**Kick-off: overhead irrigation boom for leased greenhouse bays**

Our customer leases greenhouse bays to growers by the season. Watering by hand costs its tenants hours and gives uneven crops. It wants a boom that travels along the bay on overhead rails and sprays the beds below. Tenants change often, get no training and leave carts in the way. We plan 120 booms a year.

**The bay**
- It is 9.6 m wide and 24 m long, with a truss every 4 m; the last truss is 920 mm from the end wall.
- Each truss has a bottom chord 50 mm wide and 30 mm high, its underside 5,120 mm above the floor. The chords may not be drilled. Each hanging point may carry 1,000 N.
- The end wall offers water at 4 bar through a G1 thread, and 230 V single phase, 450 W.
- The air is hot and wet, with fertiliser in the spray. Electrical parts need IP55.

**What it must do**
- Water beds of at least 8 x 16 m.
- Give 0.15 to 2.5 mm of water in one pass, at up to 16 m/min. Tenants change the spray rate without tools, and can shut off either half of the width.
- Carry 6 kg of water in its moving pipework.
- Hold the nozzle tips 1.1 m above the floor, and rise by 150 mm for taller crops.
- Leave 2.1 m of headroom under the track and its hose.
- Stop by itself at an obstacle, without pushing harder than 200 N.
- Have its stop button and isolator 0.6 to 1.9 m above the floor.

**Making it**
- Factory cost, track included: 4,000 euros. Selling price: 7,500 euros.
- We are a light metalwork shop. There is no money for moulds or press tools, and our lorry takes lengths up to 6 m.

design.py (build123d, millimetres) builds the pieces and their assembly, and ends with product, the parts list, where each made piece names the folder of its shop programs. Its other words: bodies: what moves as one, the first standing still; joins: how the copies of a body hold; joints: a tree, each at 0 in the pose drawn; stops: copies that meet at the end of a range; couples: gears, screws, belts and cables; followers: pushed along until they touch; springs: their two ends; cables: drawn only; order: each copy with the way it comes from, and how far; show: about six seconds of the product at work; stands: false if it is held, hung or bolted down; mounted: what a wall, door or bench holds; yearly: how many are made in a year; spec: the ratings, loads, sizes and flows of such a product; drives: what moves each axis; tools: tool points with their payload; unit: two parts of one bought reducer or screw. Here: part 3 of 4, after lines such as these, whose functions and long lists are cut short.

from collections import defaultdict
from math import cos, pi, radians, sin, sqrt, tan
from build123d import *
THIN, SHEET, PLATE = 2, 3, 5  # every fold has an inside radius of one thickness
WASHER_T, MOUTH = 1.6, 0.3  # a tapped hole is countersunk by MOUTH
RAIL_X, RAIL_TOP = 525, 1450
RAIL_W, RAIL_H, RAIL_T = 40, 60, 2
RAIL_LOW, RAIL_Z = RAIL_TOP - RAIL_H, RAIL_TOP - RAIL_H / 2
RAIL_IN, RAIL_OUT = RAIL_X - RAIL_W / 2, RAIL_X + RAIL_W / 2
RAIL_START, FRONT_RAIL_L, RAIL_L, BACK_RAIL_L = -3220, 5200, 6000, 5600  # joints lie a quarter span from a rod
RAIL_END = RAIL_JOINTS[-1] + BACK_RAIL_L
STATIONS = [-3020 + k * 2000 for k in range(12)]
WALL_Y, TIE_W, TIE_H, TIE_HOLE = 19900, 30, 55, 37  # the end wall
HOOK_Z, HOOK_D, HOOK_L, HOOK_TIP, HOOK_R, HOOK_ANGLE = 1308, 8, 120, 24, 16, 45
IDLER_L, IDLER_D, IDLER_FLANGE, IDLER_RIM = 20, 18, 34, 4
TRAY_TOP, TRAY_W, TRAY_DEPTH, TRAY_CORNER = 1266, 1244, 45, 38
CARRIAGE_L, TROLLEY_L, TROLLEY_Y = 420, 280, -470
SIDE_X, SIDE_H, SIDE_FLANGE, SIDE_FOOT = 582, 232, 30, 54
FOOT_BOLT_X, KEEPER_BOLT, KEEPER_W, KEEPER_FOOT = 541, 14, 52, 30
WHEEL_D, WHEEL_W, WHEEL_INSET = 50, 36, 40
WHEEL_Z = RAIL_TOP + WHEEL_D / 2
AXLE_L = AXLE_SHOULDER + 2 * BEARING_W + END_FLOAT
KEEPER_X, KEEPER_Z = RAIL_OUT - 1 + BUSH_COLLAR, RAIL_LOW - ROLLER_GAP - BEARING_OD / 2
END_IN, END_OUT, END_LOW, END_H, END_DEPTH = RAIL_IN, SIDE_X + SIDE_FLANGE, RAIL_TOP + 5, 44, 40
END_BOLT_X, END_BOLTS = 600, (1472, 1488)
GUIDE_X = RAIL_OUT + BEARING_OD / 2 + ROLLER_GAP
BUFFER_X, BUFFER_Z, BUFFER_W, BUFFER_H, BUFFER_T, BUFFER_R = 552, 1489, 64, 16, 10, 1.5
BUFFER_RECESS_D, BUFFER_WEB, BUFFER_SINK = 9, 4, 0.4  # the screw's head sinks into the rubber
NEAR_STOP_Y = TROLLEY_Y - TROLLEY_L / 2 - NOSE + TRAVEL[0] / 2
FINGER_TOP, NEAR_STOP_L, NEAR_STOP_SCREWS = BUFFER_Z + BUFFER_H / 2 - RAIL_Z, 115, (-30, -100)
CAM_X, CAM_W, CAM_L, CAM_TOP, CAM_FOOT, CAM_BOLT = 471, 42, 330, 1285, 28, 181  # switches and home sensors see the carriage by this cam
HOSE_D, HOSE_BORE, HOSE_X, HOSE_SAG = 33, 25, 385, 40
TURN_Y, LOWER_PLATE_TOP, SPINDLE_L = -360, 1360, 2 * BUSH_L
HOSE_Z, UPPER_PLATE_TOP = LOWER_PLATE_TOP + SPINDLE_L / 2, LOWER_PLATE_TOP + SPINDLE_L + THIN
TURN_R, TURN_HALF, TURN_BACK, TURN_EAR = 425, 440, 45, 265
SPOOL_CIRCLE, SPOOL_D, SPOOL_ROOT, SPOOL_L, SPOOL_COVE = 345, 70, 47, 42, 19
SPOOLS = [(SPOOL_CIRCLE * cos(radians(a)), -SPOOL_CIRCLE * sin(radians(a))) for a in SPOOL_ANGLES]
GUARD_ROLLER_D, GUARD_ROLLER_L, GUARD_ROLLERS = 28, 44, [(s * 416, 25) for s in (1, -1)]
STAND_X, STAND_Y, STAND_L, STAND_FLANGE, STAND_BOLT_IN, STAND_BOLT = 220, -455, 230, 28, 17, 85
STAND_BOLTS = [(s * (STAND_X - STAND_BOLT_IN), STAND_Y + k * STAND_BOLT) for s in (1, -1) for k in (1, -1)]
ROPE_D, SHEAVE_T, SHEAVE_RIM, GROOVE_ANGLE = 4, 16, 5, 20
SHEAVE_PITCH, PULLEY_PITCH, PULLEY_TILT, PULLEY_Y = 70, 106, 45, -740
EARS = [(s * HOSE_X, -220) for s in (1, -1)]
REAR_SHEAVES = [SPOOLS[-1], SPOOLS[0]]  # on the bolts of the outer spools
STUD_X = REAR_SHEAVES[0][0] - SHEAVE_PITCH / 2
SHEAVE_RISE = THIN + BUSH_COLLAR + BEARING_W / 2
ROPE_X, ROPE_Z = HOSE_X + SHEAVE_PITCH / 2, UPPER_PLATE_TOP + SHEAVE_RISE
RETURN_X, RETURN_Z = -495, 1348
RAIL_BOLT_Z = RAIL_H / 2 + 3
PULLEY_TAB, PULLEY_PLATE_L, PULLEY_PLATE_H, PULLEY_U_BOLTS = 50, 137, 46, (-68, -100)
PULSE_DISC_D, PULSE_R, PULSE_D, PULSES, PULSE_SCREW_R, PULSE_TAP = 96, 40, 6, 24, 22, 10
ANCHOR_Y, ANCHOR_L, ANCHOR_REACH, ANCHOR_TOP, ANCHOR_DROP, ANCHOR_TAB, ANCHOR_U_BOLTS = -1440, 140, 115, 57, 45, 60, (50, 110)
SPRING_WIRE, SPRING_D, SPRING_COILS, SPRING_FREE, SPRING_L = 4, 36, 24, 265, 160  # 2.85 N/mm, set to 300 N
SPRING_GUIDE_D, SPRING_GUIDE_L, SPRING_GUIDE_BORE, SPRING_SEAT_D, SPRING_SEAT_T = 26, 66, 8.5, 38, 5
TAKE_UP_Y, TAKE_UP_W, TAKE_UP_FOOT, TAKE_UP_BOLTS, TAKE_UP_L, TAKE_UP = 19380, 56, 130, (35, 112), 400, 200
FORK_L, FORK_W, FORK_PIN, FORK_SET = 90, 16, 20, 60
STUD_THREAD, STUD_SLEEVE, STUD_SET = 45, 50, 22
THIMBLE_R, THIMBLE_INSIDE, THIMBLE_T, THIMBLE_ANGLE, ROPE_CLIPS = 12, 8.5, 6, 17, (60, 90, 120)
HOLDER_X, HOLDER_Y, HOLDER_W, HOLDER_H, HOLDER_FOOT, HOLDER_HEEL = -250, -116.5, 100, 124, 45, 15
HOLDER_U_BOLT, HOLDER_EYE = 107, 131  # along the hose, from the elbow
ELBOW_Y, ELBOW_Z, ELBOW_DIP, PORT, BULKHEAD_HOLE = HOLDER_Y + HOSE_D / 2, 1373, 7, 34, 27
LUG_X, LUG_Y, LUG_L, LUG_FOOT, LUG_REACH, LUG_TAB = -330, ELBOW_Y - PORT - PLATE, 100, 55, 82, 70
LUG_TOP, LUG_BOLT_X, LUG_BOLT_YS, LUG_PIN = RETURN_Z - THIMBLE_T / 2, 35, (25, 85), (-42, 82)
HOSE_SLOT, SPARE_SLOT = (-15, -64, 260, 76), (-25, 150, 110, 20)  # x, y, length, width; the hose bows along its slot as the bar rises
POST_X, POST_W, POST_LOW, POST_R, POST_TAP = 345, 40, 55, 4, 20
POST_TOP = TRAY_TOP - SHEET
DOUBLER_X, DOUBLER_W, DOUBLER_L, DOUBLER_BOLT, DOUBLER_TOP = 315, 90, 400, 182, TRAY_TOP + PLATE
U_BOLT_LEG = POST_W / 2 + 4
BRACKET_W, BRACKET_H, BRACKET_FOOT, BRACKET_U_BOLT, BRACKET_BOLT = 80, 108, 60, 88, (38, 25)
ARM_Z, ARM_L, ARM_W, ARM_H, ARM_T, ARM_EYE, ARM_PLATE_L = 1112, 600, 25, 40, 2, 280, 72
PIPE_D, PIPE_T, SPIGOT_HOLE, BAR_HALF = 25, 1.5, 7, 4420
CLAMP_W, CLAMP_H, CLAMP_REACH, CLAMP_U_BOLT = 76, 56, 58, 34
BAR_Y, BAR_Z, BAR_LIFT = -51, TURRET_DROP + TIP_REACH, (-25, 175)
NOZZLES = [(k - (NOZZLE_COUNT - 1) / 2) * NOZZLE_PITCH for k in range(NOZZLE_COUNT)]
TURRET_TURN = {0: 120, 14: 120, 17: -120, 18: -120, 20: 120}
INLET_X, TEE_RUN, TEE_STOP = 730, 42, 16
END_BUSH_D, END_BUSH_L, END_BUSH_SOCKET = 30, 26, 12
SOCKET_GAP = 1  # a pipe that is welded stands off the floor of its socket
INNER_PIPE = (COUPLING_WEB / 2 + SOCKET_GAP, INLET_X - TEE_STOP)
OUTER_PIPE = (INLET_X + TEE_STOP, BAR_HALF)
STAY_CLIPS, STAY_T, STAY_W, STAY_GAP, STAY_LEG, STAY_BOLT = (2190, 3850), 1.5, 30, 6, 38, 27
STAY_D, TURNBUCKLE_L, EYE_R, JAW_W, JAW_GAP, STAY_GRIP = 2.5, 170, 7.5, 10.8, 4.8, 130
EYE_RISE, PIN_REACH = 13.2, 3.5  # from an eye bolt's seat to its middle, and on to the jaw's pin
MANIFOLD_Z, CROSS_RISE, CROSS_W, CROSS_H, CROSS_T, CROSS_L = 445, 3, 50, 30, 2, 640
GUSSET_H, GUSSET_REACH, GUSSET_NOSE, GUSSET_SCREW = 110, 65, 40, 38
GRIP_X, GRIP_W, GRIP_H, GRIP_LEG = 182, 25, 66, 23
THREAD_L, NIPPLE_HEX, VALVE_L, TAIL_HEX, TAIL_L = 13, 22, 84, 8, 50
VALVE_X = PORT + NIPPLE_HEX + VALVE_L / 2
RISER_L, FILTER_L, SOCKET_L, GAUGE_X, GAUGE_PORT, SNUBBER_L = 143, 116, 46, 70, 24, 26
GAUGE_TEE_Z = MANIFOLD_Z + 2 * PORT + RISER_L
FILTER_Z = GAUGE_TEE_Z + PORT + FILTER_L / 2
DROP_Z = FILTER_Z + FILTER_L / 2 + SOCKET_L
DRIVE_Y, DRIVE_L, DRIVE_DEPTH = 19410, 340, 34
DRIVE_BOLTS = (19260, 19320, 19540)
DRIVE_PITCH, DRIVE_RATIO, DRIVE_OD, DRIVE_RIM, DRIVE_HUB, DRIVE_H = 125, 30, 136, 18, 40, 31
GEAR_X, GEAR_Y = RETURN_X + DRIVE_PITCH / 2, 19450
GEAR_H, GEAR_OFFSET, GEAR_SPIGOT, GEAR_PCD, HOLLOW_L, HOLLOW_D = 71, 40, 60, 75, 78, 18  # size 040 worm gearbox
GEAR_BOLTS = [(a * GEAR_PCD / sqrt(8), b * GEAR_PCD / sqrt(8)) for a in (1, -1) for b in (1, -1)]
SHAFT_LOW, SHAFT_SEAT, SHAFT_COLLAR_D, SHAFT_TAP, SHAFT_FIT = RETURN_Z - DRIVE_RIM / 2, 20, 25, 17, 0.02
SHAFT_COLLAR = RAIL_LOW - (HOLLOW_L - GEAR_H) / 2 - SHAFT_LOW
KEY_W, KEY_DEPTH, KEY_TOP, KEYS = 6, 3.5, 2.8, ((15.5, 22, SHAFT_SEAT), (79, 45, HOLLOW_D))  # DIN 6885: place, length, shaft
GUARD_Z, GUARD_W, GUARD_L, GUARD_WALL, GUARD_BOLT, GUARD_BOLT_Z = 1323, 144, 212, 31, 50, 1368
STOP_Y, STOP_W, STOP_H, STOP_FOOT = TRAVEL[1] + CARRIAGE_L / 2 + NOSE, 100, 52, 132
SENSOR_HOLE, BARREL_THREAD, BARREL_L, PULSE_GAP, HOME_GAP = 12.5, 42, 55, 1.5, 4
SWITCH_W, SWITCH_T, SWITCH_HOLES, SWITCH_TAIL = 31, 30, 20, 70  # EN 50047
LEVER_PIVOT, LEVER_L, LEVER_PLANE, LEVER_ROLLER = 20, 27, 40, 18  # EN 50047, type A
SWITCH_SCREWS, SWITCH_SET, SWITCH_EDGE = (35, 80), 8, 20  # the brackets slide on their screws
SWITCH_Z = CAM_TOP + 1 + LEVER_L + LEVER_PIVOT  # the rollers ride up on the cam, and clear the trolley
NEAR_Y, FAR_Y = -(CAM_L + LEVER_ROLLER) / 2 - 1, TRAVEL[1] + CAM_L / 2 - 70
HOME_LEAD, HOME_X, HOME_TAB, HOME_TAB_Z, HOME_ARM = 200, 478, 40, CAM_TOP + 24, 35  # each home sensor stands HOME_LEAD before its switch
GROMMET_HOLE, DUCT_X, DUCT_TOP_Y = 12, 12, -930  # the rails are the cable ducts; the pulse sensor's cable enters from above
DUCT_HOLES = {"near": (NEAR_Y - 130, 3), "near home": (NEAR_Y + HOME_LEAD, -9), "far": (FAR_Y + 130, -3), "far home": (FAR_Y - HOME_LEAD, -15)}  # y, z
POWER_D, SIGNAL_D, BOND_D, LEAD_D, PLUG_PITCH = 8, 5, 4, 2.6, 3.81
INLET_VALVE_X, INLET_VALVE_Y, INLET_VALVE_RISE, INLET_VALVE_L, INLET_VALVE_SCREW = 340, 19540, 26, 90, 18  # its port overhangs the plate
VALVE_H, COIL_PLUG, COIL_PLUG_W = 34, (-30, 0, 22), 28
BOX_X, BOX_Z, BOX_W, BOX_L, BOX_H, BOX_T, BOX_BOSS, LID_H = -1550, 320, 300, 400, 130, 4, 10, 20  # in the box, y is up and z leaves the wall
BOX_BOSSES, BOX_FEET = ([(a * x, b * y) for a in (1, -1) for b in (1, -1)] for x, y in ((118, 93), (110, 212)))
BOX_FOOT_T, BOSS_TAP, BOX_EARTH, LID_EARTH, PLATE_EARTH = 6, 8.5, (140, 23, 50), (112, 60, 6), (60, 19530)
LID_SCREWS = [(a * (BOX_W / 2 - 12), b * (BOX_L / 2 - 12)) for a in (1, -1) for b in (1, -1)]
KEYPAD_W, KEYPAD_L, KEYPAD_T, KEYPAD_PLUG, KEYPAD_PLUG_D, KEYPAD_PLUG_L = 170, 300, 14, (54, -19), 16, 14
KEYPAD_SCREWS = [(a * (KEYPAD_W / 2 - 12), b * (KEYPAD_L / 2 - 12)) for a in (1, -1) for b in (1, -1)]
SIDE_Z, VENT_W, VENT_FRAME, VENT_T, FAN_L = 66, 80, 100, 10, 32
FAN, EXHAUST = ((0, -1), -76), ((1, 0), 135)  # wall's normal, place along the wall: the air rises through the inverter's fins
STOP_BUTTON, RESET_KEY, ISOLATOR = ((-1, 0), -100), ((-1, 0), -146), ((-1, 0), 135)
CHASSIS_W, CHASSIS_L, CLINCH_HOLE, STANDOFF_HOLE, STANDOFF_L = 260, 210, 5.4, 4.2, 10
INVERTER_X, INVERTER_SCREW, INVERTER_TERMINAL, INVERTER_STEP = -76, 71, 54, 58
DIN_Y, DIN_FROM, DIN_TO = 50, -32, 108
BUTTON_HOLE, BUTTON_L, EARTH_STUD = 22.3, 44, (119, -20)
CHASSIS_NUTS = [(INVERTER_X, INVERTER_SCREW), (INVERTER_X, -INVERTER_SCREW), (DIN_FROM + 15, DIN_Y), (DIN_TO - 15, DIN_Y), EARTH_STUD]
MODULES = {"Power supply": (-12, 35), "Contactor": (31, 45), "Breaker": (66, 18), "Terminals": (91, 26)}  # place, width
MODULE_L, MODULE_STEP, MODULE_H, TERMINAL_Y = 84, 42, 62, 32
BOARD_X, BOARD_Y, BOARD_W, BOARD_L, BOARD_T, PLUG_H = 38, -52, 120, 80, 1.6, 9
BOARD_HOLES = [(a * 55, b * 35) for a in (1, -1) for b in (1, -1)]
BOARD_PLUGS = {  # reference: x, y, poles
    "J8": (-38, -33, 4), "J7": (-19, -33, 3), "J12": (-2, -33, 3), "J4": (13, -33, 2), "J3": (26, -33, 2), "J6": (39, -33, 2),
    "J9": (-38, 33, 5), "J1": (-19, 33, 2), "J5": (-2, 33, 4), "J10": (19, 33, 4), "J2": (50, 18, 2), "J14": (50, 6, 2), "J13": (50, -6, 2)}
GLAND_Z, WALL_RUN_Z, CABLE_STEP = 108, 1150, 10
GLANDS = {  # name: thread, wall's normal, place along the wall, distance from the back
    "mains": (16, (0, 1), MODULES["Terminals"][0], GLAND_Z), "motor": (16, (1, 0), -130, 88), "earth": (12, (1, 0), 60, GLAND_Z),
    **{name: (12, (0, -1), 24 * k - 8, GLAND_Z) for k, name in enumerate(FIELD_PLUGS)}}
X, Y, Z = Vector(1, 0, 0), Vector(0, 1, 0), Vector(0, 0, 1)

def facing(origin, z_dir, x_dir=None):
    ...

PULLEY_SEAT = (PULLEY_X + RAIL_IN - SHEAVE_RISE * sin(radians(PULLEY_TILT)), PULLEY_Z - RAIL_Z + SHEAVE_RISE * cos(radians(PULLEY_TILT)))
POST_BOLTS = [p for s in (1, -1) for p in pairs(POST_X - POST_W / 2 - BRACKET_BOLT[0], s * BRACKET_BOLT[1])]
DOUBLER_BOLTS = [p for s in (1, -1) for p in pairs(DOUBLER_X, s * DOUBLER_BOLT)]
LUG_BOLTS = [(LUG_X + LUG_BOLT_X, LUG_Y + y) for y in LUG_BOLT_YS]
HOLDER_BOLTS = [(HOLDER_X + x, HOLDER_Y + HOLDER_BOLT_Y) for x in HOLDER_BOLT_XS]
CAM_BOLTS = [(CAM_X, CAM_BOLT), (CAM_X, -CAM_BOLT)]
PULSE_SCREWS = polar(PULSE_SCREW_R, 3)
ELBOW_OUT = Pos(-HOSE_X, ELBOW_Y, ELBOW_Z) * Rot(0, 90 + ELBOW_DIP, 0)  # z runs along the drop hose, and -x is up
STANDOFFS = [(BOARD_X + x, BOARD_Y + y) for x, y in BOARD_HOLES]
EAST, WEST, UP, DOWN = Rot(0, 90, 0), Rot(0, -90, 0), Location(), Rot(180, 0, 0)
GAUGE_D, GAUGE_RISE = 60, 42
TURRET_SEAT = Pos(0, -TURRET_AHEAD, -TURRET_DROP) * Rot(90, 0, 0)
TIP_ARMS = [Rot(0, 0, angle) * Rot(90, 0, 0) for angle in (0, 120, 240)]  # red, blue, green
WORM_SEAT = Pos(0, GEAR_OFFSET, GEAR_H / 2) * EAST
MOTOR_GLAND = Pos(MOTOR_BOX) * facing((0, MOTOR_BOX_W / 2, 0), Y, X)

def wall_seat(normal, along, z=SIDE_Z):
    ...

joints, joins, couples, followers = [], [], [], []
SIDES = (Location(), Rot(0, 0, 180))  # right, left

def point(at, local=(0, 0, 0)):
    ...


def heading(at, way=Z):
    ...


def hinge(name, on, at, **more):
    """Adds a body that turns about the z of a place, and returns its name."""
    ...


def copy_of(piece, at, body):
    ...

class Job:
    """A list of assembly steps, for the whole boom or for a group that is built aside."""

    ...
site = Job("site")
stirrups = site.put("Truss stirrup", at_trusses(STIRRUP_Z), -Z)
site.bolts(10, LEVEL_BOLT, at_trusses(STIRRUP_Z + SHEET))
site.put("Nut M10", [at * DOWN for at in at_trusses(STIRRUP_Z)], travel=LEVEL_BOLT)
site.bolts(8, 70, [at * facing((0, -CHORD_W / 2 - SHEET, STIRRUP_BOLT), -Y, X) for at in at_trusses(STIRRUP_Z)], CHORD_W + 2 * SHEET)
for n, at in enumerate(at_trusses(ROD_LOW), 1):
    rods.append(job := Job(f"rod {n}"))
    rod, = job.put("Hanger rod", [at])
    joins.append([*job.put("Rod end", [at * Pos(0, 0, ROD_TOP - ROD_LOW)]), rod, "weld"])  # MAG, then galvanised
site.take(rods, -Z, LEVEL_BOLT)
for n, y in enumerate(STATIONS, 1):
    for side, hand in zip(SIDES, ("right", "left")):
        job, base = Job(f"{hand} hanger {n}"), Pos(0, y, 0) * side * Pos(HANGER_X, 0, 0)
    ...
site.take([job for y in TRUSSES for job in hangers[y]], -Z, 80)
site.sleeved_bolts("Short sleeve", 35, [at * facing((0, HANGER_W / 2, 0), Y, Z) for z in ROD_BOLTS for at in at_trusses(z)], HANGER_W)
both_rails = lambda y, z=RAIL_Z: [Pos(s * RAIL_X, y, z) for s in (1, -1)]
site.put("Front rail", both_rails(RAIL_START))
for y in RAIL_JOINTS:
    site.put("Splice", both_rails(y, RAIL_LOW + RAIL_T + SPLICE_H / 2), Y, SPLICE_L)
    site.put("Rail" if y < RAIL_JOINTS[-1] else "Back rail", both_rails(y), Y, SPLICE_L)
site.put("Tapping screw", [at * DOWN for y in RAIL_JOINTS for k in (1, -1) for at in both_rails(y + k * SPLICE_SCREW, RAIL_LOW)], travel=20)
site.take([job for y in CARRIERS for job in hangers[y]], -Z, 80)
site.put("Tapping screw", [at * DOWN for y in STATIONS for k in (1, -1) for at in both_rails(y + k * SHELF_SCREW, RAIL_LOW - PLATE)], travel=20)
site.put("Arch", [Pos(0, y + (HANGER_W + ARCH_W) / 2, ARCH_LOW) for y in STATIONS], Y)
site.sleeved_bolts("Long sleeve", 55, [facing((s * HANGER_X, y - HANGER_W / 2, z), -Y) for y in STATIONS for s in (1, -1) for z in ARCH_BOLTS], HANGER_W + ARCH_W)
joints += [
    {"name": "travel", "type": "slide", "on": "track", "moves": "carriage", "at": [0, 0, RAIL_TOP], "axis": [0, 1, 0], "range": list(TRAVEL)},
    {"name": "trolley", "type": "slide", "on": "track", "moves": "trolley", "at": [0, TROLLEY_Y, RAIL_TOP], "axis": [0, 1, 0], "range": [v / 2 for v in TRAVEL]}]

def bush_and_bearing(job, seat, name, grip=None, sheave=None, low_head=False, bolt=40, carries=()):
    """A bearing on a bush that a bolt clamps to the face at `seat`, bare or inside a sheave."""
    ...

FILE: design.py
def running_gear(name, joint, y, length, t):
    """Tray, side plates, wheels, keepers, end brackets and guide rollers; carriage and trolley differ in the tray's length and gauge."""
    job, count = Job(name, name), 0
    sides = [Pos(0, y, 0) * side for side in SIDES]
    job.put(f"{name.title()} tray", [Pos(0, y, TRAY_TOP)])
    job.put(f"{name.title()} side", [s * Pos(SIDE_X, 0, TRAY_TOP) for s in sides])
    for hand, side in enumerate(sides):
        for end in (1, -1):
            count += 1
            corner = side * Pos(0, end * (length / 2 - WHEEL_INSET), 0)
            keeper = Job(f"{name} keeper {count}", name)
            keeper.put("Keeper", [corner * Pos(KEEPER_X, 0, TRAY_TOP + SHEET)])
            bush_and_bearing(keeper, corner * Pos(KEEPER_X, 0, KEEPER_Z) * WEST, f"{name} keeper roller {count}", SHEET, low_head=True)
            job.take([keeper], heading(side, -X), 70)
            job.bolts(8, 20, [corner * Pos(FOOT_BOLT_X, k * KEEPER_BOLT, TRAY_TOP - t) * DOWN for k in (1, -1)], t + 2 * SHEET)

            seat = corner * Pos(SIDE_X, 0, WHEEL_Z) * WEST
            job.put("Axle", [seat])
            job.bolts(10, 20, [seat * Pos(0, 0, -SHEET) * DOWN])
            middle = seat * Pos(0, 0, SIDE_X - RAIL_X)
            turning = hinge(f"{name} wheel {count}", name, middle)
            wheel = job.wheel("Wheel", WHEEL_W, 2, middle, turning)
            job.put("Washer M8", [seat * Pos(0, 0, AXLE_L)], travel=20)
            job.put("Button screw M8x16", [seat * Pos(0, 0, AXLE_L + WASHER_T)], travel=30)
            couples.append({"follows": turning, "drive": joint, "between": [wheel, f"Front rail-{hand + 1}"], "friction": True})

            centre = end * (length + END_DEPTH) / 2
            bracket, = job.put("End bracket", [side * Pos(END_IN, centre, END_LOW)], Y * end)
            bush_and_bearing(job, side * Pos(GUIDE_X, centre, END_LOW) * DOWN, f"{name} guide {count}", SHEET)
            for z in END_BOLTS:
                screw = side * facing((END_BOLT_X, end * (length / 2 + SHEET), z), Y * end, X)
                job.steps.append({"put": [copy_of("Cap screw M6x16", screw, name)], "path": [[18 * v for v in heading(screw)], [0, 0, 50]]})
                job.nuts(6, [screw * Pos(0, 0, -2 * SHEET) * DOWN])
            buffer = side * facing((BUFFER_X, end * (length / 2 + END_DEPTH), BUFFER_Z), Y * end, X)
            joins.append([*job.put("Buffer", [buffer * Pos(0, 0, BUFFER_T / 2)]), bracket, "glue"])
            job.put("Pan screw M4x16", [buffer * Pos(0, 0, BUFFER_WEB - BUFFER_SINK)], travel=20)
            nut = copy_of("Lock nut M4", buffer * Pos(0, 0, -SHEET) * DOWN, name)
            job.steps.append({"put": [nut], "path": [[-12 * v for v in heading(buffer)], [0, 0, 50]]})
    return job


# Carriage
carriage = running_gear("carriage", "travel", 0, CARRIAGE_L, SHEET)
under_tray = lambda points: [Pos(x, y, TRAY_TOP - SHEET) * DOWN for x, y in points]
carriage.put("Doubler", [s * Pos(-DOUBLER_X, 0, TRAY_TOP) for s in SIDES])
carriage.bolts(8, 20, under_tray(DOUBLER_BOLTS), SHEET + PLATE)
carriage.put("Switch cam", [Pos(CAM_X, 0, TRAY_TOP)])
carriage.bolts(6, 16, [Pos(x, y, TRAY_TOP + THIN) for x, y in CAM_BOLTS], THIN + SHEET)
joins.append([*carriage.put("Edge trim", [Pos(*HOSE_SLOT[:2], TRAY_TOP)], travel=20), "Carriage tray-1", "glue"])
carriage.put("Post bracket", [s * Pos(POST_X - POST_W / 2, 0, POST_TOP) for s in SIDES], -Z)
carriage.bolts(8, 25, [Pos(x, y, DOUBLER_TOP) for x, y in POST_BOLTS], 2 * SHEET + PLATE)
lug = Job("draw lug", "carriage")
lug.put("Draw lug", [Pos(LUG_X, LUG_Y, DOUBLER_TOP)])
lug_pin = Pos(LUG_X + LUG_PIN[0], LUG_Y + LUG_PIN[1], LUG_TOP)
lug_eye = lug_pin * Pos(0, THIMBLE_INSIDE - 4, THIMBLE_T / 2)
lug.bolts(8, 30, [lug_pin * Pos(0, 0, -PLATE) * DOWN])
lug.put("Thimble", [lug_eye], travel=25)
lug.put("End washer", [lug_pin * Pos(0, 0, THIMBLE_T)], travel=25)
lug.nuts(8, [lug_pin * Pos(0, 0, THIMBLE_T + PLATE)])
bulkhead_tail, elbow_tail = facing((-HOSE_X, LUG_Y, ELBOW_Z), -Y, X), ELBOW_OUT * Pos(0, 0, PORT)
lug.put("Elbow", [ELBOW_OUT], -X)
lug.put("Bulkhead hose tail", [bulkhead_tail], travel=25)
lug.put("Hose tail", [elbow_tail], travel=20)
clip_at = Pos(0, 0, TAIL_HEX + 9)
lug.put("Hose clip", [elbow_tail * clip_at * Rot(0, 0, 180)])
stud = facing((STUD_X, LUG_Y - STUD_SET, ROPE_Z), -Y, X)
rope_end = Job("return rope end", "carriage")
rope_end.put("Swage stud", [stud])
rope_end.put("Lock nut M8", [stud * Pos(0, 0, -STUD_SET)], -Z, STUD_THREAD)
lug.take([rope_end], -Y, STUD_THREAD)
lug.nuts(8, [stud * Pos(0, 0, -STUD_SET - PLATE) * DOWN])
carriage.take([lug], Z, 60)
carriage.bolts(8, 25, under_tray(LUG_BOLTS), SHEET + 2 * PLATE)
carriage.put("Hose holder", [Pos(HOLDER_X, HOLDER_Y, TRAY_TOP)])
carriage.bolts(8, 20, under_tray(HOLDER_BOLTS), 2 * SHEET)
hose_grip = ELBOW_OUT * facing((0, 0, HOLDER_U_BOLT), -Y, X)
carriage.put("Hose U-bolt", [hose_grip], -Z)  # drawn only snug on the drop hose
carriage.u_bolt_nuts(6, [hose_grip], HOSE_D / 2 + 3, HOSE_D / 2 + SHEET)
site.take([carriage], -Y, 3600)

# Hose trolley
trolley = running_gear("trolley", "trolley", TROLLEY_Y, TROLLEY_L, THIN)
trolley.put("Plate stand", [Pos(0, STAND_Y, 0) * s * Pos(STAND_X, 0, TRAY_TOP) for s in SIDES])


def bolt_stands(z, up):
    """The nuts go in from the open side of each stand."""
    for x, y in STAND_BOLTS:
        at = facing((x, y, z), Z * up, X)
        trolley.bolts(6, 12, [at])
        nut = copy_of("Lock nut M6", at * Pos(0, 0, -2 * THIN) * DOWN, "trolley")
        trolley.steps.append({"put": [nut], "path": [[0, 0, -up * 15], [-x, 0, 0], [0, -400, 0]]})


bolt_stands(TRAY_TOP - THIN, -1)
lower = Job("lower hose plate", "trolley")
lower.put("Hose plate", [Pos(0, TURN_Y, LOWER_PLATE_TOP)])
on_plate = lambda points, z: [Pos(x, TURN_Y + y, z) for x, y in points]
lower.put("Spindle", on_plate(GUARD_ROLLERS + EARS, LOWER_PLATE_TOP))
lower.put("Button screw M8x16", [at * DOWN for at in on_plate(GUARD_ROLLERS + EARS, LOWER_PLATE_TOP - THIN)], travel=20)
trolley.take([lower], Z, 60)
bolt_stands(LOWER_PLATE_TOP, 1)
trolley.put("Bearing bush", on_plate(SPOOLS, LOWER_PLATE_TOP), travel=30)
for n, at in enumerate(on_plate(SPOOLS, HOSE_Z), 1):
    trolley.wheel("Spool", SPOOL_L, 2, at, hinge(f"spool {n}", "trolley", at))
trolley.put("Bearing bush", [at * DOWN for at in on_plate(SPOOLS, UPPER_PLATE_TOP - THIN)], -Z, 30)
for n, at in enumerate(on_plate(GUARD_ROLLERS, HOSE_Z), 1):
    trolley.put("Guard roller", [at * Pos(0, 0, -GUARD_ROLLER_L / 2)], body=hinge(f"guard roller {n}", "trolley", at))
trolley.put("Hose plate", [Pos(0, TURN_Y, UPPER_PLATE_TOP)])
trolley.bolts(8, 60, on_plate(SPOOLS[1:-1], UPPER_PLATE_TOP), SPINDLE_L + 2 * THIN)
trolley.put("Button screw M8x16", on_plate(GUARD_ROLLERS, UPPER_PLATE_TOP), travel=20)
for n, at in enumerate(on_plate(EARS + REAR_SHEAVES, UPPER_PLATE_TOP)):
    trolley.put("Rope guard", [at * Rot(0, 0, 90 * n)], travel=30)
    through = {"grip": SPINDLE_L + 3 * THIN, "bolt": 90} if n >= len(EARS) else {}
    bush_and_bearing(trolley, at * Pos(0, 0, THIN), f"trolley sheave {n + 1}", sheave="Trolley sheave", **through)
site.take([trolley], -Y, 3100)


def sensor(job, piece, face, reach, t):
    """A threaded sensor, set between two nuts so that its face stands `reach` out of a sheet."""
    job.put(piece, [face], -Z, BARREL_L)
    job.put("Sensor nut", [face * Pos(0, 0, -reach), face * Pos(0, 0, -reach - t) * DOWN], travel=BARREL_L)


# Near end: end pulley and pulse sensor on the left rail, rope anchor on the right, and a stop for the trolley on each
pulley, counter = Job("pulley bracket"), Job("pulley guard")
pulley.put("Pulley bracket", [Pos(-RAIL_IN, PULLEY_Y, RAIL_Z)])
pulley_seat = facing((PULLEY_SEAT[0] - RAIL_IN, PULLEY_Y, PULLEY_SEAT[1] + RAIL_Z), (sin(radians(PULLEY_TILT)), 0, -cos(radians(PULLEY_TILT))), Y)
pulley_centre, pulse_rise = pulley_seat * Pos(0, 0, SHEAVE_RISE), SHEAVE_RISE - SHEAVE_T / 2 - THIN - PULSE_GAP
pulse_face = pulley_seat * Pos(0, PULSE_R, pulse_rise)
counter.put("Pulley guard", [pulley_seat])
sensor(counter, "Pulse sensor", pulse_face, pulse_rise - THIN, THIN)
pulley.take([counter], heading(pulley_seat), 60)
disc = [("Pulse disc", [Pos(0, 0, SHEAVE_T)]), ("Pan screw M4x10", [Pos(x, y, SHEAVE_T + THIN) for x, y in PULSE_SCREWS])]
bush_and_bearing(pulley, pulley_seat * Pos(0, 0, THIN), "end pulley", THIN + PLATE, "End pulley", bolt=45, carries=disc)
site.take([pulley], X, 60)
anchor, eye_bolt = Job("rope anchor"), Job("anchor fork")  # the fork's nuts set the trolley's distance from the carriage
anchor.put("Anchor bracket", [Pos(RAIL_IN, ANCHOR_Y, RAIL_Z)])
fork = facing((ROPE_X, ANCHOR_Y + PLATE + FORK_SET, ROPE_Z), Y, X)
eye_bolt.put("Fork bolt", [fork])
eye_bolt.put("Lock nut M8", [fork * Pos(0, 0, -FORK_SET)], -Z, FORK_L)
anchor.take([eye_bolt], Y, FORK_L)
anchor.put("Lock nut M8", [fork * Pos(0, 0, -FORK_SET - PLATE) * DOWN], travel=30)


def fork_eye(job, at):
    """Pins a thimble in the fork at a place, and returns the thimble's place."""
    thimble = at * Pos(0, 0, FORK_PIN + THIMBLE_INSIDE - 3) * Rot(90, 0, 0)
    job.put("Thimble", [thimble], Y, 30)
    job.bolts(6, 25, [at * facing((0, -FORK_W / 2, FORK_PIN), -Y, X)], FORK_W)
    return thimble


anchor_eye = fork_eye(anchor, fork)
site.take([anchor], -X, 60)

for s, ys in ((-1, [PULLEY_Y + y for y in PULLEY_U_BOLTS]), (1, [ANCHOR_Y + y for y in ANCHOR_U_BOLTS])):
    bows = [facing((s * RAIL_OUT, y, RAIL_Z), X * -s, Z) for y in ys]
    site.put("Rail U-bolt", bows, -Z, 70)
    site.flange_nuts([at * Pos(k * RAIL_BOLT_Z, 0, RAIL_W + PLATE) for at in bows for k in (1, -1)])


def screw_to_rail(ys, t):
    site.put("Tapping screw", [facing((RAIL_IN - t, y, RAIL_Z), -X) for y in ys], travel=20)


def end_switches(end, y, way):
    """An overtravel switch and a home sensor on their bracket, for a carriage that arrives along `way`; returns the places of both."""
    job, seat = Job(f"{end} switch"), facing((RAIL_IN - SHEET, y, SWITCH_Z), -X, Y)
    pivot, face = seat * Pos(0, LEVER_PIVOT, 0), Pos(HOME_X, y - way * HOME_LEAD, CAM_TOP + HOME_GAP) * DOWN
    job.put(f"{end.title()} bracket", [Pos(RAIL_IN, y, RAIL_Z)])
    name = hinge(f"{end} switch lever", "track", pivot * Pos(0, 0, SWITCH_T), range=sorted((0, -way * 60)))
    _, lever = job.together([("Limit switch", seat, "track"), ("Switch lever", pivot, name)], heading(seat), 20)
    screws = [seat * Pos(s * SWITCH_HOLES / 2, 0, SWITCH_T) for s in (1, -1)]
    job.put("Pan screw M4x40", screws, travel=45)
    job.nuts(4, [at * Pos(0, 0, -SWITCH_T - SHEET) * DOWN for at in screws])
    followers.append({"joint": name, "between": [lever, "Switch cam-1"], "toward": way})
    sensor(job, "Home sensor", face, HOME_TAB_Z - CAM_TOP - HOME_GAP, SHEET)
    site.steps += [{"group": job.name, "steps": job.steps}, {"put": ["@" + job.name], "path": [[0, 0, -180]] if way > 0 else [[-40, 0, 0], [0, 0, 250]]}]
    screw_to_rail([y + way * b for b in SWITCH_SCREWS], SHEET)
    return seat, face


site.put("Near stop", [Pos(RAIL_IN, NEAR_STOP_Y, RAIL_Z)], -X)
screw_to_rail([NEAR_STOP_Y + y for y in NEAR_STOP_SCREWS], PLATE)
switch_places = {"near": end_switches("near", NEAR_Y, -1), "far": end_switches("far", FAR_Y, 1)}
site.put("Grommet", [facing((RAIL_IN, y, RAIL_Z + z), -X) for y, z in DUCT_HOLES.values()] + both_rails(DUCT_TOP_Y, RAIL_TOP), travel=10)
for cap, piece, y, way in (("Rail cap", "Front rail", RAIL_START, -Y), ("Duct cap", "Back rail", RAIL_END, Y)):
    caps = site.put(cap, [facing((s * RAIL_X, y, RAIL_Z), way, -X) for s in (1, -1)], travel=20)
    joins += [[name, f"{piece}-{n}", "press"] for n, name in enumerate(caps, 1)]

# Drive head
head, gear = Job("drive head"), Pos(GEAR_X, GEAR_Y, RAIL_LOW)
head.put("Drive plate", [Pos(0, DRIVE_Y, RAIL_LOW)])
hinge("drive sheave", "track", gear * Pos(0, 0, GEAR_H / 2))
hinge("rotor", "track", gear * WORM_SEAT * Pos(0, 0, 160))
head.together([("Gear case", gear, "track"), ("Worm wheel", gear, "drive sheave"), ("Motor", gear * WORM_SEAT, "track"), ("Rotor", gear * WORM_SEAT, "rotor")], Z, 80)
head.bolts(6, 12, [gear * Pos(x, y, -SHEET) * DOWN for x, y in GEAR_BOLTS])
shaft, shaft_foot = Job("drive shaft", "drive sheave"), Pos(GEAR_X, GEAR_Y, SHAFT_LOW)
shaft.put("Drive shaft", [shaft_foot])
for z, length, d in KEYS:
    shaft.put(f"Key 6x6x{length}", [shaft_foot * Pos(d / 2 - KEY_DEPTH, 0, z)], X, 10)
shaft.put("Drive sheave", [shaft_foot], -Z)
shaft.put("End washer", [shaft_foot * DOWN], travel=10)
shaft.bolts(8, 20, [shaft_foot * DOWN * Pos(0, 0, PLATE)])
head.take([shaft], -Z, 100)
shaft_top = shaft_foot * Pos(0, 0, SHAFT_COLLAR + HOLLOW_L)
head.put("End washer", [shaft_top], travel=10, body="drive sheave")
head.put("Bolt M8x20", [shaft_top * Pos(0, 0, PLATE)], travel=25, body="drive sheave")
head.put("Gland M16", [gear * WORM_SEAT * MOTOR_GLAND], travel=12)
head.put("Sheave guard", [Pos(GEAR_X, GEAR_Y, GUARD_Z)], -Z, 70)
guard_screws = [facing((GEAR_X + s * GUARD_BOLT, DRIVE_Y + DRIVE_L / 2 + THIN, GUARD_BOLT_Z), Y) for s in (1, -1)]
head.bolts(6, 16, guard_screws, THIN + SHEET)
inlet = Pos(INLET_VALVE_X, INLET_VALVE_Y, RAIL_LOW + INLET_VALVE_RISE)
head.together([("Inlet valve", inlet, "track"), ("Valve coil", inlet * Pos(0, 0, VALVE_H), "track")], Z)
head.bolts(6, 12, [inlet * Pos(0, s * INLET_VALVE_SCREW, -INLET_VALVE_RISE - SHEET) * DOWN for s in (1, -1)])
inlet_tail = inlet * facing((0, -INLET_VALVE_L / 2, 0), -Y, X)
head.put("Inlet hose tail", [inlet_tail], travel=20)
plate_earth = Pos(*PLATE_EARTH, RAIL_LOW) * SIDES[1]
head.put("Earth lug", [plate_earth], travel=10)
head.put("Pan screw M4x10", [plate_earth * Pos(0, 0, 1)], travel=15)
head.nuts(4, [plate_earth * Pos(0, 0, -SHEET) * DOWN])

# Take-up: 63 m of prestretched rope beds in by about 0.1 %, 63 mm; the spring follows 100 mm, and its nut draws in 200 more
head.put("Take-up bracket", [Pos(ROPE_X, TAKE_UP_Y, RAIL_LOW)])
head.bolts(8, 20, [Pos(ROPE_X, TAKE_UP_Y + y, RAIL_LOW + PLATE) for y in TAKE_UP_BOLTS], PLATE + SHEET)
take_up = facing((ROPE_X, TAKE_UP_Y - TAKE_UP, ROPE_Z), -Y, -X)
spring_seat = facing((ROPE_X, TAKE_UP_Y + PLATE + SPRING_SEAT_T, ROPE_Z), Y, X)
SPRING_STROKE = (2 * SPRING_GUIDE_L - SPRING_L, SPRING_FREE - SPRING_L - 5)
joints.append({"name": "take-up", "type": "slide", "on": "track", "moves": "fork", "at": point(spring_seat), "axis": [0, 1, 0],
               "range": list(SPRING_STROKE), "holds_by": "load"})  # the fork floats between the rope and its spring
head.put("Take-up bolt", [take_up], travel=TAKE_UP_L, body="fork")
head.put("Spring guide", [spring_seat], travel=TAKE_UP_L)
spring, = head.put("Tension spring", [spring_seat], travel=TAKE_UP_L)
head.body = "fork"
head.put("Spring guide", [spring_seat * Pos(0, 0, SPRING_L) * DOWN], -Z, 100)
head.put("End washer", [spring_seat * Pos(0, 0, SPRING_L + SPRING_SEAT_T)], travel=30)
head.put("Lock nut M8", [spring_seat * Pos(0, 0, SPRING_L + SPRING_SEAT_T + PLATE)], travel=30)
take_up_eye = fork_eye(head, take_up)
site.take([head], -Z, 220)

site.put("Rail sleeve", [at for y in DRIVE_BOLTS for at in both_rails(y, RAIL_TOP)], travel=RAIL_H + 2)
site.put("End stop", both_rails(STOP_Y, RAIL_TOP))
ties = site.put("Wall tie", both_rails(DRIVE_BOLTS[2], RAIL_TOP))
site.bolts(8, 80, [at for y in DRIVE_BOLTS for at in both_rails(y, RAIL_TOP + PLATE)], PLATE + RAIL_H + SHEET)

# Control box: upright on the end wall, with the stop button 1.3 m and the isolator 1.55 m above the floor
controls, box = Job("control box"), facing((BOX_X, WALL_Y, BOX_Z), -Y, X)
deck = box * Pos(0, 0, BOX_BOSS + THIN)
board = deck * Pos(BOARD_X, BOARD_Y, STANDOFF_L - THIN)
panel = Job("panel")
chassis, = panel.put("Chassis", [deck * Pos(0, 0, -THIN)])
pressed_in = panel.put("Clinch nut", [deck * Pos(x, y, -THIN) * DOWN for x, y in CHASSIS_NUTS], travel=10)
pressed_in += panel.put("Standoff", [deck * Pos(x, y, -THIN) for x, y in STANDOFFS], -Z, 15)
joins += [[name, chassis, "press"] for name in pressed_in]
panel.put("Inverter", [deck * Pos(INVERTER_X, 0, 0)])
din, = panel.put("DIN rail", [deck * Pos(0, DIN_Y, 0)])
earth_stud = deck * Pos(*EARTH_STUD, 0)
box_earth, lid_earth = box * Pos(BOX_EARTH) * Rot(0, 0, -90), box * Pos(0, 0, BOX_H) * Pos(LID_EARTH) * DOWN
panel.put("Earth lug", [earth_stud], travel=10)
panel.put("Pan screw M4x10", [deck * Pos(x, y, 3) for x, y in CHASSIS_NUTS[:2]], travel=15)
panel.put("Pan screw M4x8", [deck * Pos(x, y, 1) for x, y in CHASSIS_NUTS[2:]], travel=15)
for name, (x, _) in MODULES.items():
    joins.append([*panel.put(name, [deck * Pos(x, DIN_Y, 0)], X, DIN_TO - x + 30), din, "clamp"])  # each slides on from the end of the rail
panel.put("Controller board", [board])
panel.put("Pan screw M3x6", [board * Pos(x, y, BOARD_T) for x, y in BOARD_HOLES], travel=10)
enclosure, = controls.put("Enclosure", [box])
controls.take([panel], -Y, BOX_H)
controls.put("Earth lug", [box_earth], travel=10)
controls.put("Pan screw M4x8", [deck * Pos(x, y, 0) for x, y in BOX_BOSSES] + [box_earth * Pos(0, 0, 1)], travel=15)
glands = {name: box * wall_seat(*place) for name, (_, *place) in GLANDS.items()}
for name, at in glands.items():
    controls.put(f"Gland M{GLANDS[name][0]}", [at], travel=12)
buttons = {piece: box * wall_seat(*place) for piece, place in (("Stop button", STOP_BUTTON), ("Reset key", RESET_KEY), ("Isolator", ISOLATOR))}
for piece, at in buttons.items():
    controls.put(piece, [at], travel=50)
    controls.steps.append({"put": [copy_of("Button nut", at * Pos(0, 0, -BOX_T) * DOWN, "track")], "path": [[BUTTON_L, 0, 0], [0, -100, 0]]})
for piece, place in (("Filter fan", FAN), ("Exhaust filter", EXHAUST)):
    joins.append([*controls.put(piece, [box * wall_seat(*place)], travel=50), enclosure, "snap"])
lid, keypad = Job("lid"), box * Pos(0, 0, BOX_H + LID_H)
lid.put("Lid", [box * Pos(0, 0, BOX_H)])
lid.put("Earth lug", [lid_earth], travel=10)
lid.put("Pan screw M4x8", [lid_earth * Pos(0, 0, 1)], travel=15)
lid.put("Keypad", [keypad], travel=30)
lid.put("Pan screw M4x10", [keypad * Pos(x, y, -BOX_T) * DOWN for x, y in KEYPAD_SCREWS], travel=15)
controls.take([lid], -Y, 60)
controls.put("Pan screw M4x30", [keypad * Pos(x, y, 0) for x, y in LID_SCREWS], travel=35)
site.take([controls], -Y, 200)

# Posts and cross arms
site.body = "carriage"
posts = site.put("Post", [Pos(s * POST_X, 0, POST_TOP) for s in (1, -1)], -Z, 120)
site.bolts(8, 25, [Pos(s * POST_X, 0, DOUBLER_TOP) for s in (1, -1)])
bows = [facing((s * (POST_X + POST_W / 2), 0, POST_TOP - BRACKET_U_BOLT), X * -s, Y) for s in (1, -1)]
site.put("Post U-bolt", bows, -Z, 70)
site.u_bolt_nuts(8, bows, U_BOLT_LEG, POST_W + SHEET)
arm_seats = [s * Pos(POST_X + (POST_W + ARM_W) / 2, 0, ARM_Z) for s in SIDES]
for arm, at in zip(site.put("Cross arm", arm_seats, X), arm_seats):
    joins += [[cap, arm, "press"] for cap in site.put("Arm cap", [at * facing((0, k * ARM_L / 2, 0), Y * k, X) for k in (1, -1)], travel=20)]
bows = [facing((s * (POST_X - POST_W / 2), 0, ARM_Z), X * s, Y) for s in (1, -1)]
site.put("Arm U-bolt", bows, -Z, 90)
site.put("Arm plate", [at * Pos(0, 0, POST_W + ARM_W) for at in bows], travel=25)
site.u_bolt_nuts(8, bows, U_BOLT_LEG, POST_W + ARM_W + PLATE)
stays = []
for s, k in ((1, 1), (1, -1), (-1, 1), (-1, -1)):
    foot = Vector(s * (POST_X + POST_W / 2 + ARM_W), k * ARM_EYE, ARM_Z)
    ends = [Vector(s * x, BAR_Y, BAR_Z + STAY_BOLT + 4) for x in STAY_CLIPS]
    way = sum(((end - foot).normalized() for end in ends), Vector()).normalized()
    eye = facing(foot, X * s, (0, way.Y, way.Z))
    site.put("Short sleeve", [eye], travel=30)
    site.put("Stay eye bolt", [eye], travel=40)
    site.flange_nuts([eye * Pos(0, 0, -ARM_W) * DOWN])
    across = Vector(heading(eye, Y))
    pin = facing(foot + X * s * EYE_RISE + way * PIN_REACH, way, across.cross(way))
    site.put("Turnbuckle", [pin], travel=30)
    site.bolts(6, 20, [pin * facing((0, JAW_W / 2, 0), Y, X)], JAW_W)
    start = Vector(point(pin, (0, 0, TURNBUCKLE_L + EYE_R)))
    stays += [(start, start + (end - start).normalized() * STAY_GRIP, end) for end in ends]
site.put("Wire grip", [facing(grip, end - start, Y.cross(end - start)) for start, grip, end in stays], travel=30)

# The cross bar rides on slot nuts in the posts' rear slots, between two stop screws; a third catches the U-bolt of each bar clamp.
joints.append({"name": "bar height", "type": "slide", "on": "carriage", "moves": "bar", "at": [POST_X, 0, MANIFOLD_Z], "axis": [0, 0, 1], "range": list(BAR_LIFT),
               "holds_by": ["Gusset-1", "Post-1"]})
CROSS_Z, CLAMP_Z = MANIFOLD_Z + CROSS_RISE, BAR_Z + PIPE_D / 2
rear_slots = lambda z, y=0: [facing((s * POST_X, POST_W / 2 + y, z), Y, X) for s in (1, -1)]
stop_heights = (CROSS_Z + GUSSET_H / 2 + BAR_LIFT[1] + 6.5, *[z + BAR_LIFT[0] - 6.5 for z in (CROSS_Z - GUSSET_H / 2, CLAMP_Z + CLAMP_U_BOLT - 4)])
for piece, z, body in (("Slot nut", stop_heights[0], "carriage"), ("Double slot nut", CROSS_Z, "bar"), *[("Slot nut", z, "carriage") for z in stop_heights[1:]]):
    site.put(piece, rear_slots(z), Y, z - POST_LOW + 70, body)
site.put("Cap screw M8x10", [at for z in stop_heights for at in rear_slots(z)], travel=15)
site.body = "bar"
cross = Job("cross bar", "bar")
tube, = cross.put("Cross bar", [Pos(0, (POST_W - CROSS_W) / 2, CROSS_Z)])
joins += [[name, tube, "weld"] for name in cross.put("Gusset", [facing((s * POST_X, POST_W / 2, CROSS_Z), Y, X * s) for s in (1, -1)])]
site.take([cross], Y, 70)
site.put("Button screw M8x12", [at for k in (1, -1) for at in rear_slots(CROSS_Z + k * GUSSET_SCREW, SHEET)], travel=15)

# Spray bar: coupling and end bushes are TIG-welded on
spray, axis = Job("spray bar", "bar"), Pos(0, BAR_Y, BAR_Z)
halves = [axis * s for s in SIDES]
coupling, = spray.put("Coupling", [axis * EAST])
inner_pipes = spray.put("Inner pipe", [h * Pos(INNER_PIPE[0], 0, 0) for h in halves], X)
tees = spray.put("Inlet tee", [h * Pos(INLET_X, 0, 0) for h in halves], X)
outer_pipes = spray.put("Outer pipe", [h * Pos(OUTER_PIPE[0], 0, 0) for h in halves], X)
for x in STAY_CLIPS:
    joins += [[name, pipe, "clamp"] for name, pipe in zip(spray.put("Stay clip", [h * Pos(x, 0, 0) for h in halves], X, BAR_HALF - x + 40), outer_pipes)]
    spray.bolts(6, 20, [axis * facing((s * x, -STAY_GAP / 2 - STAY_T, STAY_BOLT), -Y) for s in (1, -1)], STAY_GAP + 2 * STAY_T)
bar_ends = [h * Pos(BAR_HALF + SOCKET_GAP - END_BUSH_SOCKET, 0, 0) * EAST for h in halves]
for inner, tee, outer, bush in zip(inner_pipes, tees, outer_pipes, spray.put("End bush", bar_ends)):
    joins += [[inner, coupling, "weld"], [inner, tee, "crimp"], [outer, tee, "crimp"], [outer, bush, "weld"]]  # a tee's nuts close cutting rings
spray.put("Flush plug", [at * Pos(0, 0, END_BUSH_L) for at in bar_ends], travel=15)
bar_tails = [h * Pos(INLET_X, 0, PORT) for h in halves]
bar_barbs = spray.put("Hose tail", bar_tails, travel=20)
pipe_at = lambda x: (inner_pipes if abs(x) < INLET_X else outer_pipes)[x < 0]
for n, x in enumerate(NOZZLES):
    saddle = axis * Pos(x, 0, 0)
    turret = saddle * TURRET_SEAT * Rot(0, 0, -TURRET_TURN.get(n, 0))
    name = hinge(f"turret {n + 1}", "bar", turret, holds_by=[f"Nozzle turret-{n + 1}", f"Nozzle body-{n + 1}"])
    tips = [(piece, turret * arm, name) for piece, arm in zip(("Red tip", "Blue tip", "Green tip"), TIP_ARMS)]
    body = spray.together([("Nozzle body", saddle, "bar"), ("Nozzle turret", turret, name), *tips], -Z, 50)[0]
    joins.append([body, pipe_at(x), "clamp"])
joins += [[name, pipe_at(x), "clamp"] for name, x in zip(spray.put("Nozzle strap", [axis * Pos(x, 0, 0) for x in NOZZLES], travel=30), NOZZLES)]

site.put("Bar clamp", [Pos(s * POST_X, -POST_W / 2, CLAMP_Z) for s in (1, -1)], -Y)
bows = [facing((s * POST_X, POST_W / 2, CLAMP_Z + CLAMP_U_BOLT), -Y, X) for s in (1, -1)]
site.put("Post U-bolt", bows, -Z, 70)
site.u_bolt_nuts(8, bows, U_BOLT_LEG, POST_W + SHEET)
site.take([spray], -Z, 150)
bows = [facing((s * POST_X, BAR_Y, BAR_Z), Z, Y) for s in (1, -1)]
site.put("Pipe U-bolt", bows, -Z, 50)
site.u_bolt_nuts(6, bows, PIPE_D / 2 + 3, PIPE_D / 2 + SHEET)

# Manifold
water, centre = Job("manifold", "bar"), Pos(0, BAR_Y, MANIFOLD_Z)
column = lambda z, x=0: Pos(x, BAR_Y, z)
branches = [centre * s for s in SIDES]
water.put("Centre tee", [centre])
water.put("Nipple", [b * Pos(PORT, 0, 0) * EAST for b in branches], travel=20)
for n, (s, hand) in enumerate(((1, "right"), (-1, "left")), 1):
    at = centre * facing((s * VALVE_X, 0, 0), -Y, X)
    name = hinge(f"{hand} valve", "bar", at, range=[-90, 0], holds_by=[f"Valve handle-{n}", f"Valve body-{n}"])
    water.together([("Valve body", at, "bar"), ("Valve handle", at, name)], X * s, 20)
valve_tails = [b * Pos(VALVE_X + VALVE_L / 2, 0, 0) * EAST for b in branches]
valve_barbs = water.put("Hose tail", valve_tails, travel=20)
water.put("Riser", [centre * Pos(0, 0, PORT)], travel=20)
water.put("Gauge tee", [column(GAUGE_TEE_Z)], travel=20)
water.put("Filter", [column(FILTER_Z)], travel=20)
water.put("Socket", [column(DROP_Z - SOCKET_L)], travel=20)
water.put("Hose tail", [column(DROP_Z)], travel=20)
water.put("Gauge elbow", [column(GAUGE_TEE_Z, -GAUGE_X)], -X, 20)  # after the filter, whose bowl sweeps this place as it is screwed in
water.put("Snubber", [column(GAUGE_TEE_Z + GAUGE_PORT, -GAUGE_X)], travel=20)
gauge = column(GAUGE_TEE_Z + GAUGE_PORT + SNUBBER_L, -GAUGE_X)
joins.append([*water.together([("Gauge dial", gauge * facing((0, -12, GAUGE_RISE), -Y, X), "bar"), ("Gauge case", gauge, "bar")], Z, 20), "crimp"])
valve_clips = water.put("Hose clip", [at * clip_at for at in valve_tails])
bows = [facing((s * GRIP_X, POST_W / 2, MANIFOLD_Z), -Y, Z) for s in (1, -1)]
site.put("Manifold U-bolt", bows, -Z, 120)
site.put("Grip plate", [at * Pos(0, 0, CROSS_W) for at in bows], travel=70)
site.take([water], -Y, 80)
bar_clips = site.put("Hose clip", [at * clip_at for at in bar_tails])
branch_hoses = site.put("Branch hose", branches, in_place="threaded")  # bent by hand and pushed onto both barbs
for hose, clip, barb in zip(branch_hoses * 2, valve_clips + bar_clips, valve_barbs + bar_barbs):
    joins += [[hose, barb, "clamp"], [clip, hose, "clamp"]]
GRIP_GAP = 2 * (POST_W / 2 - CROSS_W - PLATE - BAR_Y)
site.put("Grip plate", [at * Pos(0, 0, CROSS_W + PLATE + GRIP_GAP) for at in bows], travel=25)
site.flange_nuts([at * Pos(s * GRIP_LEG, 0, CROSS_W + 2 * PLATE + GRIP_GAP) for at in bows for s in (1, -1)])


# ---------------------------------------------------------------- hose, rope, stays and wiring
def via(body, at, way):
    return [body, [round(v, 2) for v in Vector(at)], [round(v, 4) for v in Vector(way).normalized()]]


def wrap(body, at, radius, angles):
    """Points of a line that lies round the z of a place."""
    sense = 1 if angles[-1] > angles[0] else -1
    return [via(body, point(at * Rot(0, 0, a), (radius, 0, 0)), heading(at * Rot(0, 0, a), Y * sense)) for a in angles]


HOOK_HOSE_Z = HOOK_Z + (HOOK_D + HOSE_D) / 2
supply_hose = [via("track", point(inlet_tail, (0, 0, z)), -Y) for z in (TAIL_HEX + 1, TAIL_L + 25)]
supply_hose.append(via("track", ((INLET_VALVE_X + HOSE_X) / 2, DRIVE_Y - DRIVE_L / 2, RAIL_LOW + HOSE_D / 2), (0.1, -1, -0.15)))
for y in STATIONS[:1:-1]:
    supply_hose.append(via("track", (HOSE_X, y, HOOK_HOSE_Z), -Y))
    if y > STATIONS[2]:
        supply_hose.append(via("track", (HOSE_X, y - 1000, HOOK_HOSE_Z - HOSE_SAG), -Y))
supply_hose += [via("trolley", (HOSE_X, TURN_Y + TURN_BACK, HOSE_Z), -Y), *wrap("trolley", Pos(0, TURN_Y, HOSE_Z), HOSE_X, range(0, -181, -45)),
                via("trolley", (-HOSE_X, TURN_Y + TURN_BACK + 60, HOSE_Z), Y),
                *[via("carriage", point(bulkhead_tail, (0, 0, z)), Y) for z in (TAIL_L, TAIL_HEX + 1)]]
# The drop is a wire-spiral hose, good for a radius of 75. With the bar at the top it bows to a radius of 105, and crosses the tray at x = 56
drop_hose = [*[via("carriage", point(ELBOW_OUT, (0, 0, z)), heading(ELBOW_OUT)) for z in (PORT + TAIL_HEX + 1, HOLDER_U_BOLT, HOLDER_EYE + 30)],
             via("bar", (-20, HOSE_SLOT[1], TRAY_TOP - 56), (0.4, 0.1, -0.9)),
             *[via("bar", (0, BAR_Y, DROP_Z + z), -Z) for z in (TAIL_L, TAIL_HEX + 1)]]
# The supply hose is laid slack beside the return rope, and bears only the 50 to 120 N of its own sag; it has two clips at each end.
# When it grows it sags deeper between its supports, and slides over the folded edges of the passing trays.
site.put("Hose clip", [column(DROP_Z) * clip_at])
for tail, body in ((bulkhead_tail, "carriage"), (inlet_tail, "track")):
    for z in (0, 18):
        site.put("Hose clip", [tail * clip_at * Pos(0, 0, z) * Rot(0, 0, 90)], body=body)


def rope_eye(body, thimble):
    """The rope from the tip of its tail, round a thimble and out through three clips."""
    at = lambda side, y: point(thimble, (side * ROPE_D / 2, y, 0))
    out = Vector(heading(thimble, Y))
    site.put("Rope clip", [facing(at(1, y), out, Z) for y in ROPE_CLIPS], Y, 20, body)
    bow = wrap(body, thimble, THIMBLE_R, (180 - THIMBLE_ANGLE, 225, 270, 315, 360 + THIMBLE_ANGLE))
    return [*[via(body, at(-1, y), -out) for y in (ROPE_CLIPS[-1] + 25, ROPE_CLIPS[0] - 12)], *bow, *[via(body, at(1, y), out) for y in (ROPE_CLIPS[0] - 12, *ROPE_CLIPS)]]


def backward(line):
    return [via(body, at, -Vector(way)) for body, at, way in line[::-1]]


def over_trolley(left, right, sense):
    """A rope round two of the trolley's sheaves, from the left side to the right."""
    return [p for k, at in enumerate(on_plate((left, right), ROPE_Z)) for p in wrap("trolley", at, SHEAVE_PITCH / 2, [180 + sense * (90 * k + a) for a in (0, 45, 90)])]


traction = wrap("track", Pos(GEAR_X, GEAR_Y, RETURN_Z), DRIVE_PITCH / 2, range(0, 181, 45))
traction[2][0] = "drive sheave"  # the rope runs through the groove and is held by friction, not fixed in it
rope = [*rope_eye("carriage", lug_eye), *traction,
        via("track", (RETURN_X, DRIVE_Y - DRIVE_L / 2, RETURN_Z), -Y),
        *[via("track", (RETURN_X, y, HOOK_Z + (IDLER_D + ROPE_D) / 2), -Y) for y in STATIONS[:1:-1]],
        *wrap("track", pulley_centre, PULLEY_PITCH / 2, range(-90, -271, -45)),
        *over_trolley(*EARS[::-1], -1), *backward(rope_eye("track", anchor_eye))]
return_rope = [*[via("carriage", point(stud, (0, 0, z)), -Y) for z in (12, STUD_SLEEVE + 10)], *over_trolley(*REAR_SHEAVES, 1), *backward(rope_eye("fork", take_up_eye))]

cables = [*[{"d": HOSE_D, "finish": "#b5332e rubber", "through": hose} for hose in (supply_hose, drop_hose)],
          *[{"d": ROPE_D, "finish": "dark grey steel", "through": line} for line in (rope, return_rope)],
          # A stay ends in a loop through its turnbuckle and one round its clip's bolt
          *[{"d": STAY_D, "finish": "dark grey steel", "through": [via("carriage", a, b - a), via("carriage", grip, b - a), via("bar", b, b - a)]}
            for a, grip, b in stays]]


# Electrics
#   230 V, 6 A, from the building: terminals, lockable isolator, breaker with 30 mA earth-leakage trip, contactor, inverter (3 A out),
#   motor (1.9 A, 2.9 A peak). Brake, 0.1 A: from the contactor through the inverter's relay, on two cores of the motor's cable.
#   Earth: chassis, box, lid, drive plate and inverter each have a lead from the terminals; the motor has its own core.
#   24 V, 1.5 A, from the power supply behind the breaker: board J1, fused at 1 A.  Fan, 0.08 A: J13.  Keypad, 0.08 A and RS-485: J10.
#   5 V, 30 mA, from the board's regulator: processor and RS-485 driver.
#   Stop chain, 24 V, in series: button J2, near switch J3, far switch J4, the contactor's own holding contact J5. It feeds both coils
#   and the inverter's safe-torque-off input, so any break cuts the motor, sets the brake, shuts the water, and stays broken.
#   The reset key J14 bridges holding contact and switches, never the button: it starts the machine, and lets it creep off a switch.
#   Contactor coil, 0.13 A: J5, switched by Q1.  Valve coil, 0.33 A: J6, switched by Q2.  Inverter run, reverse and speed: J9.
#   Home sensors: far J7, near J12. Each sets the count; a pass ends 100 mm on, and as far short of the overtravel switch.
#   Pulse sensor, two channels, 3.5 mm a count: J8. If the end pulley lags the motor for 0.3 s, the board drops contactor and valve.
#   The inverter's torque trip is set to 150 N, 80 over the boom's drag, so a snagged boom stops before the groove slips.
#   The fan's 25 m3/h carry 30 W of losses and 25 W of sun away at 7 K over the air at head height.
def wire(d, finish, *corners):
    """A lead on the track, straight from corner to corner, with bends of four diameters."""
    corners = [Vector(c) for c in corners]
    ways = [(b - a).normalized() for a, b in zip(corners, corners[1:])]
    through = [via("track", corners[0], ways[0])]
    for corner, before, after in zip(corners[1:], ways, ways[1:]):
        reach = 4 * d * tan(radians(before.get_angle(after) / 2))
        through += [via("track", corner - before * reach, before), via("track", corner + after * reach, after)]
    cables.append({"d": d, "finish": finish, "through": through + [via("track", corners[-1], ways[-1])]})


def level(at, depth):
    """The point that lies `depth` off the end wall."""
    return Vector(at.X, WALL_Y - depth, at.Z)


def cores(finishes, apart, *corners):
    """Single leads side by side."""
    for k, finish in enumerate(finishes):
        wire(LEAD_D, finish, *[Vector(c) + apart * PLUG_PITCH * (k - (len(finishes) - 1) / 2) for c in corners])


def jumper(finishes, start, end, depth, *between):
    """Inside the enclosure: out from one terminal, across at that depth, and in to the other."""
    apart = Z if abs((end - start).X) > abs((end - start).Z) and max(start.Y, end.Y) < plug("J1").Y else X
    cores(finishes, apart, start, level(start, depth), *[level(p, depth) for p in between], level(end, depth), end)

def plug(name):
    return Vector(point(board, (*BOARD_PLUGS[name][:2], BOARD_T + PLUG_H)))


def terminal(module, side, x=0, y=0):
    return Vector(point(deck, (MODULES[module][0] + x, DIN_Y + side * TERMINAL_Y + y, MODULE_STEP)))


def inverter_terminal(side, x):
    return Vector(point(deck, (INVERTER_X + x, side * INVERTER_TERMINAL, INVERTER_STEP)))


def outside(gland, reach):
    return Vector(point(glands[gland], (0, 0, reach)))


def sensor_tail(face, reach=0):
    return Vector(point(face, (0, 0, -BARREL_L - reach)))


def switch_tail(seat):
    return Vector(point(seat, (0, -SWITCH_TAIL, SWITCH_T / 2)))


def lug_tail(stud):
    return Vector(point(stud, (0, -12, 3)))


SHEATH, LIVE, LOW, EARTH = "black rubber", ("brown plastic", "blue plastic"), ("red plastic", "black plastic"), ("#8fbf30 plastic",)
backs = {piece: Vector(point(at, (0, 0, -BUTTON_L))) for piece, at in buttons.items()}
mains_end = terminal("Terminals", 1)
wire(POWER_D, SHEATH, level(outside("mains", 900), POWER_D), level(outside("mains", 250), POWER_D), outside("mains", 70), level(mains_end, GLAND_Z), mains_end)
for module, depth, side in (("Terminals", 94, 1), ("Breaker", 86, -1)):
    start, end = terminal(module, -1), backs["Isolator"] + Z * side * 4
    cores(LIVE, (X + Z).normalized(), start, level(start, depth), (start.X - 32, WALL_Y - depth, end.Z), level(end + X * 80, depth), end + X * 25, end)
jumper(LIVE, terminal("Breaker", 1, y=-4), terminal("Contactor", 1, y=-4), 72)
jumper(LIVE, terminal("Breaker", 1, y=4), terminal("Power supply", 1, y=4), 72)
jumper(LIVE, terminal("Contactor", -1, 12), inverter_terminal(1, 18), 90, inverter_terminal(1, 60))
jumper(EARTH, terminal("Terminals", 1, -9), inverter_terminal(1, 0), 100)
jumper(EARTH, terminal("Terminals", -1, 9, -5), lug_tail(earth_stud), 80)
jumper(EARTH, terminal("Terminals", -1, 9, 5), lug_tail(box_earth), 80)
lid_lead, plate_lead, plate_lug = terminal("Terminals", 1, 9, -6), terminal("Terminals", 1, 9, 5), lug_tail(plate_earth)
cores(EARTH, X, lid_lead, level(lid_lead, 85), level(lug_tail(lid_earth), 110), lug_tail(lid_earth))
jumper(LOW, terminal("Power supply", -1), plug("J1"), 72)
jumper(LOW * 2, terminal("Contactor", -1, -8), plug("J5"), 72)
control = inverter_terminal(-1, 27)
wire(SIGNAL_D, SHEATH, control, level(control, 92), level(plug("J9"), 92), plug("J9"))
wire(SIGNAL_D, SHEATH, plug("J10"), level(plug("J10"), 60), level(plug("J10") - Z * 30, 90), point(keypad, (*KEYPAD_PLUG, -KEYPAD_PLUG_L - 16)),
     point(keypad, (*KEYPAD_PLUG, -KEYPAD_PLUG_L)))
fan_back = Vector(point(box * wall_seat(*FAN), (0, -VENT_W / 2, -FAN_L / 2)))
for name, end, lane in (("J2", backs["Stop button"], -34), ("J14", backs["Reset key"], -26), ("J13", fan_back, -18)):
    start = level(plug(name), SIDE_Z)
    cores(LOW, (X - Z).normalized(), plug(name), start, (BOX_X + lane, start.Y, start.Z), (BOX_X + lane, end.Y, end.Z), end)


def along_wall(k, start, end):
    """Cable k is clipped to the end wall: up beside the box, across well below the water inlet, up again, and out to `end`."""
    x, y, z = BOX_X + BOX_W / 2 + 70 + k * CABLE_STEP, WALL_Y - (k + 1) * (SIGNAL_D + 1), WALL_RUN_Z - k * CABLE_STEP
    return [(x, start.Y, start.Z), (x, y, start.Z + 200), (x, y, z), (end.X, y, z), (end.X, y, end.Z), end]


bond_end = plate_lug + Vector(0, 60, 15)
wire(BOND_D, *EARTH, plate_lead, level(plate_lead, GLAND_Z), outside("earth", -22), *along_wall(0, outside("earth", 0), bond_end), plate_lug)
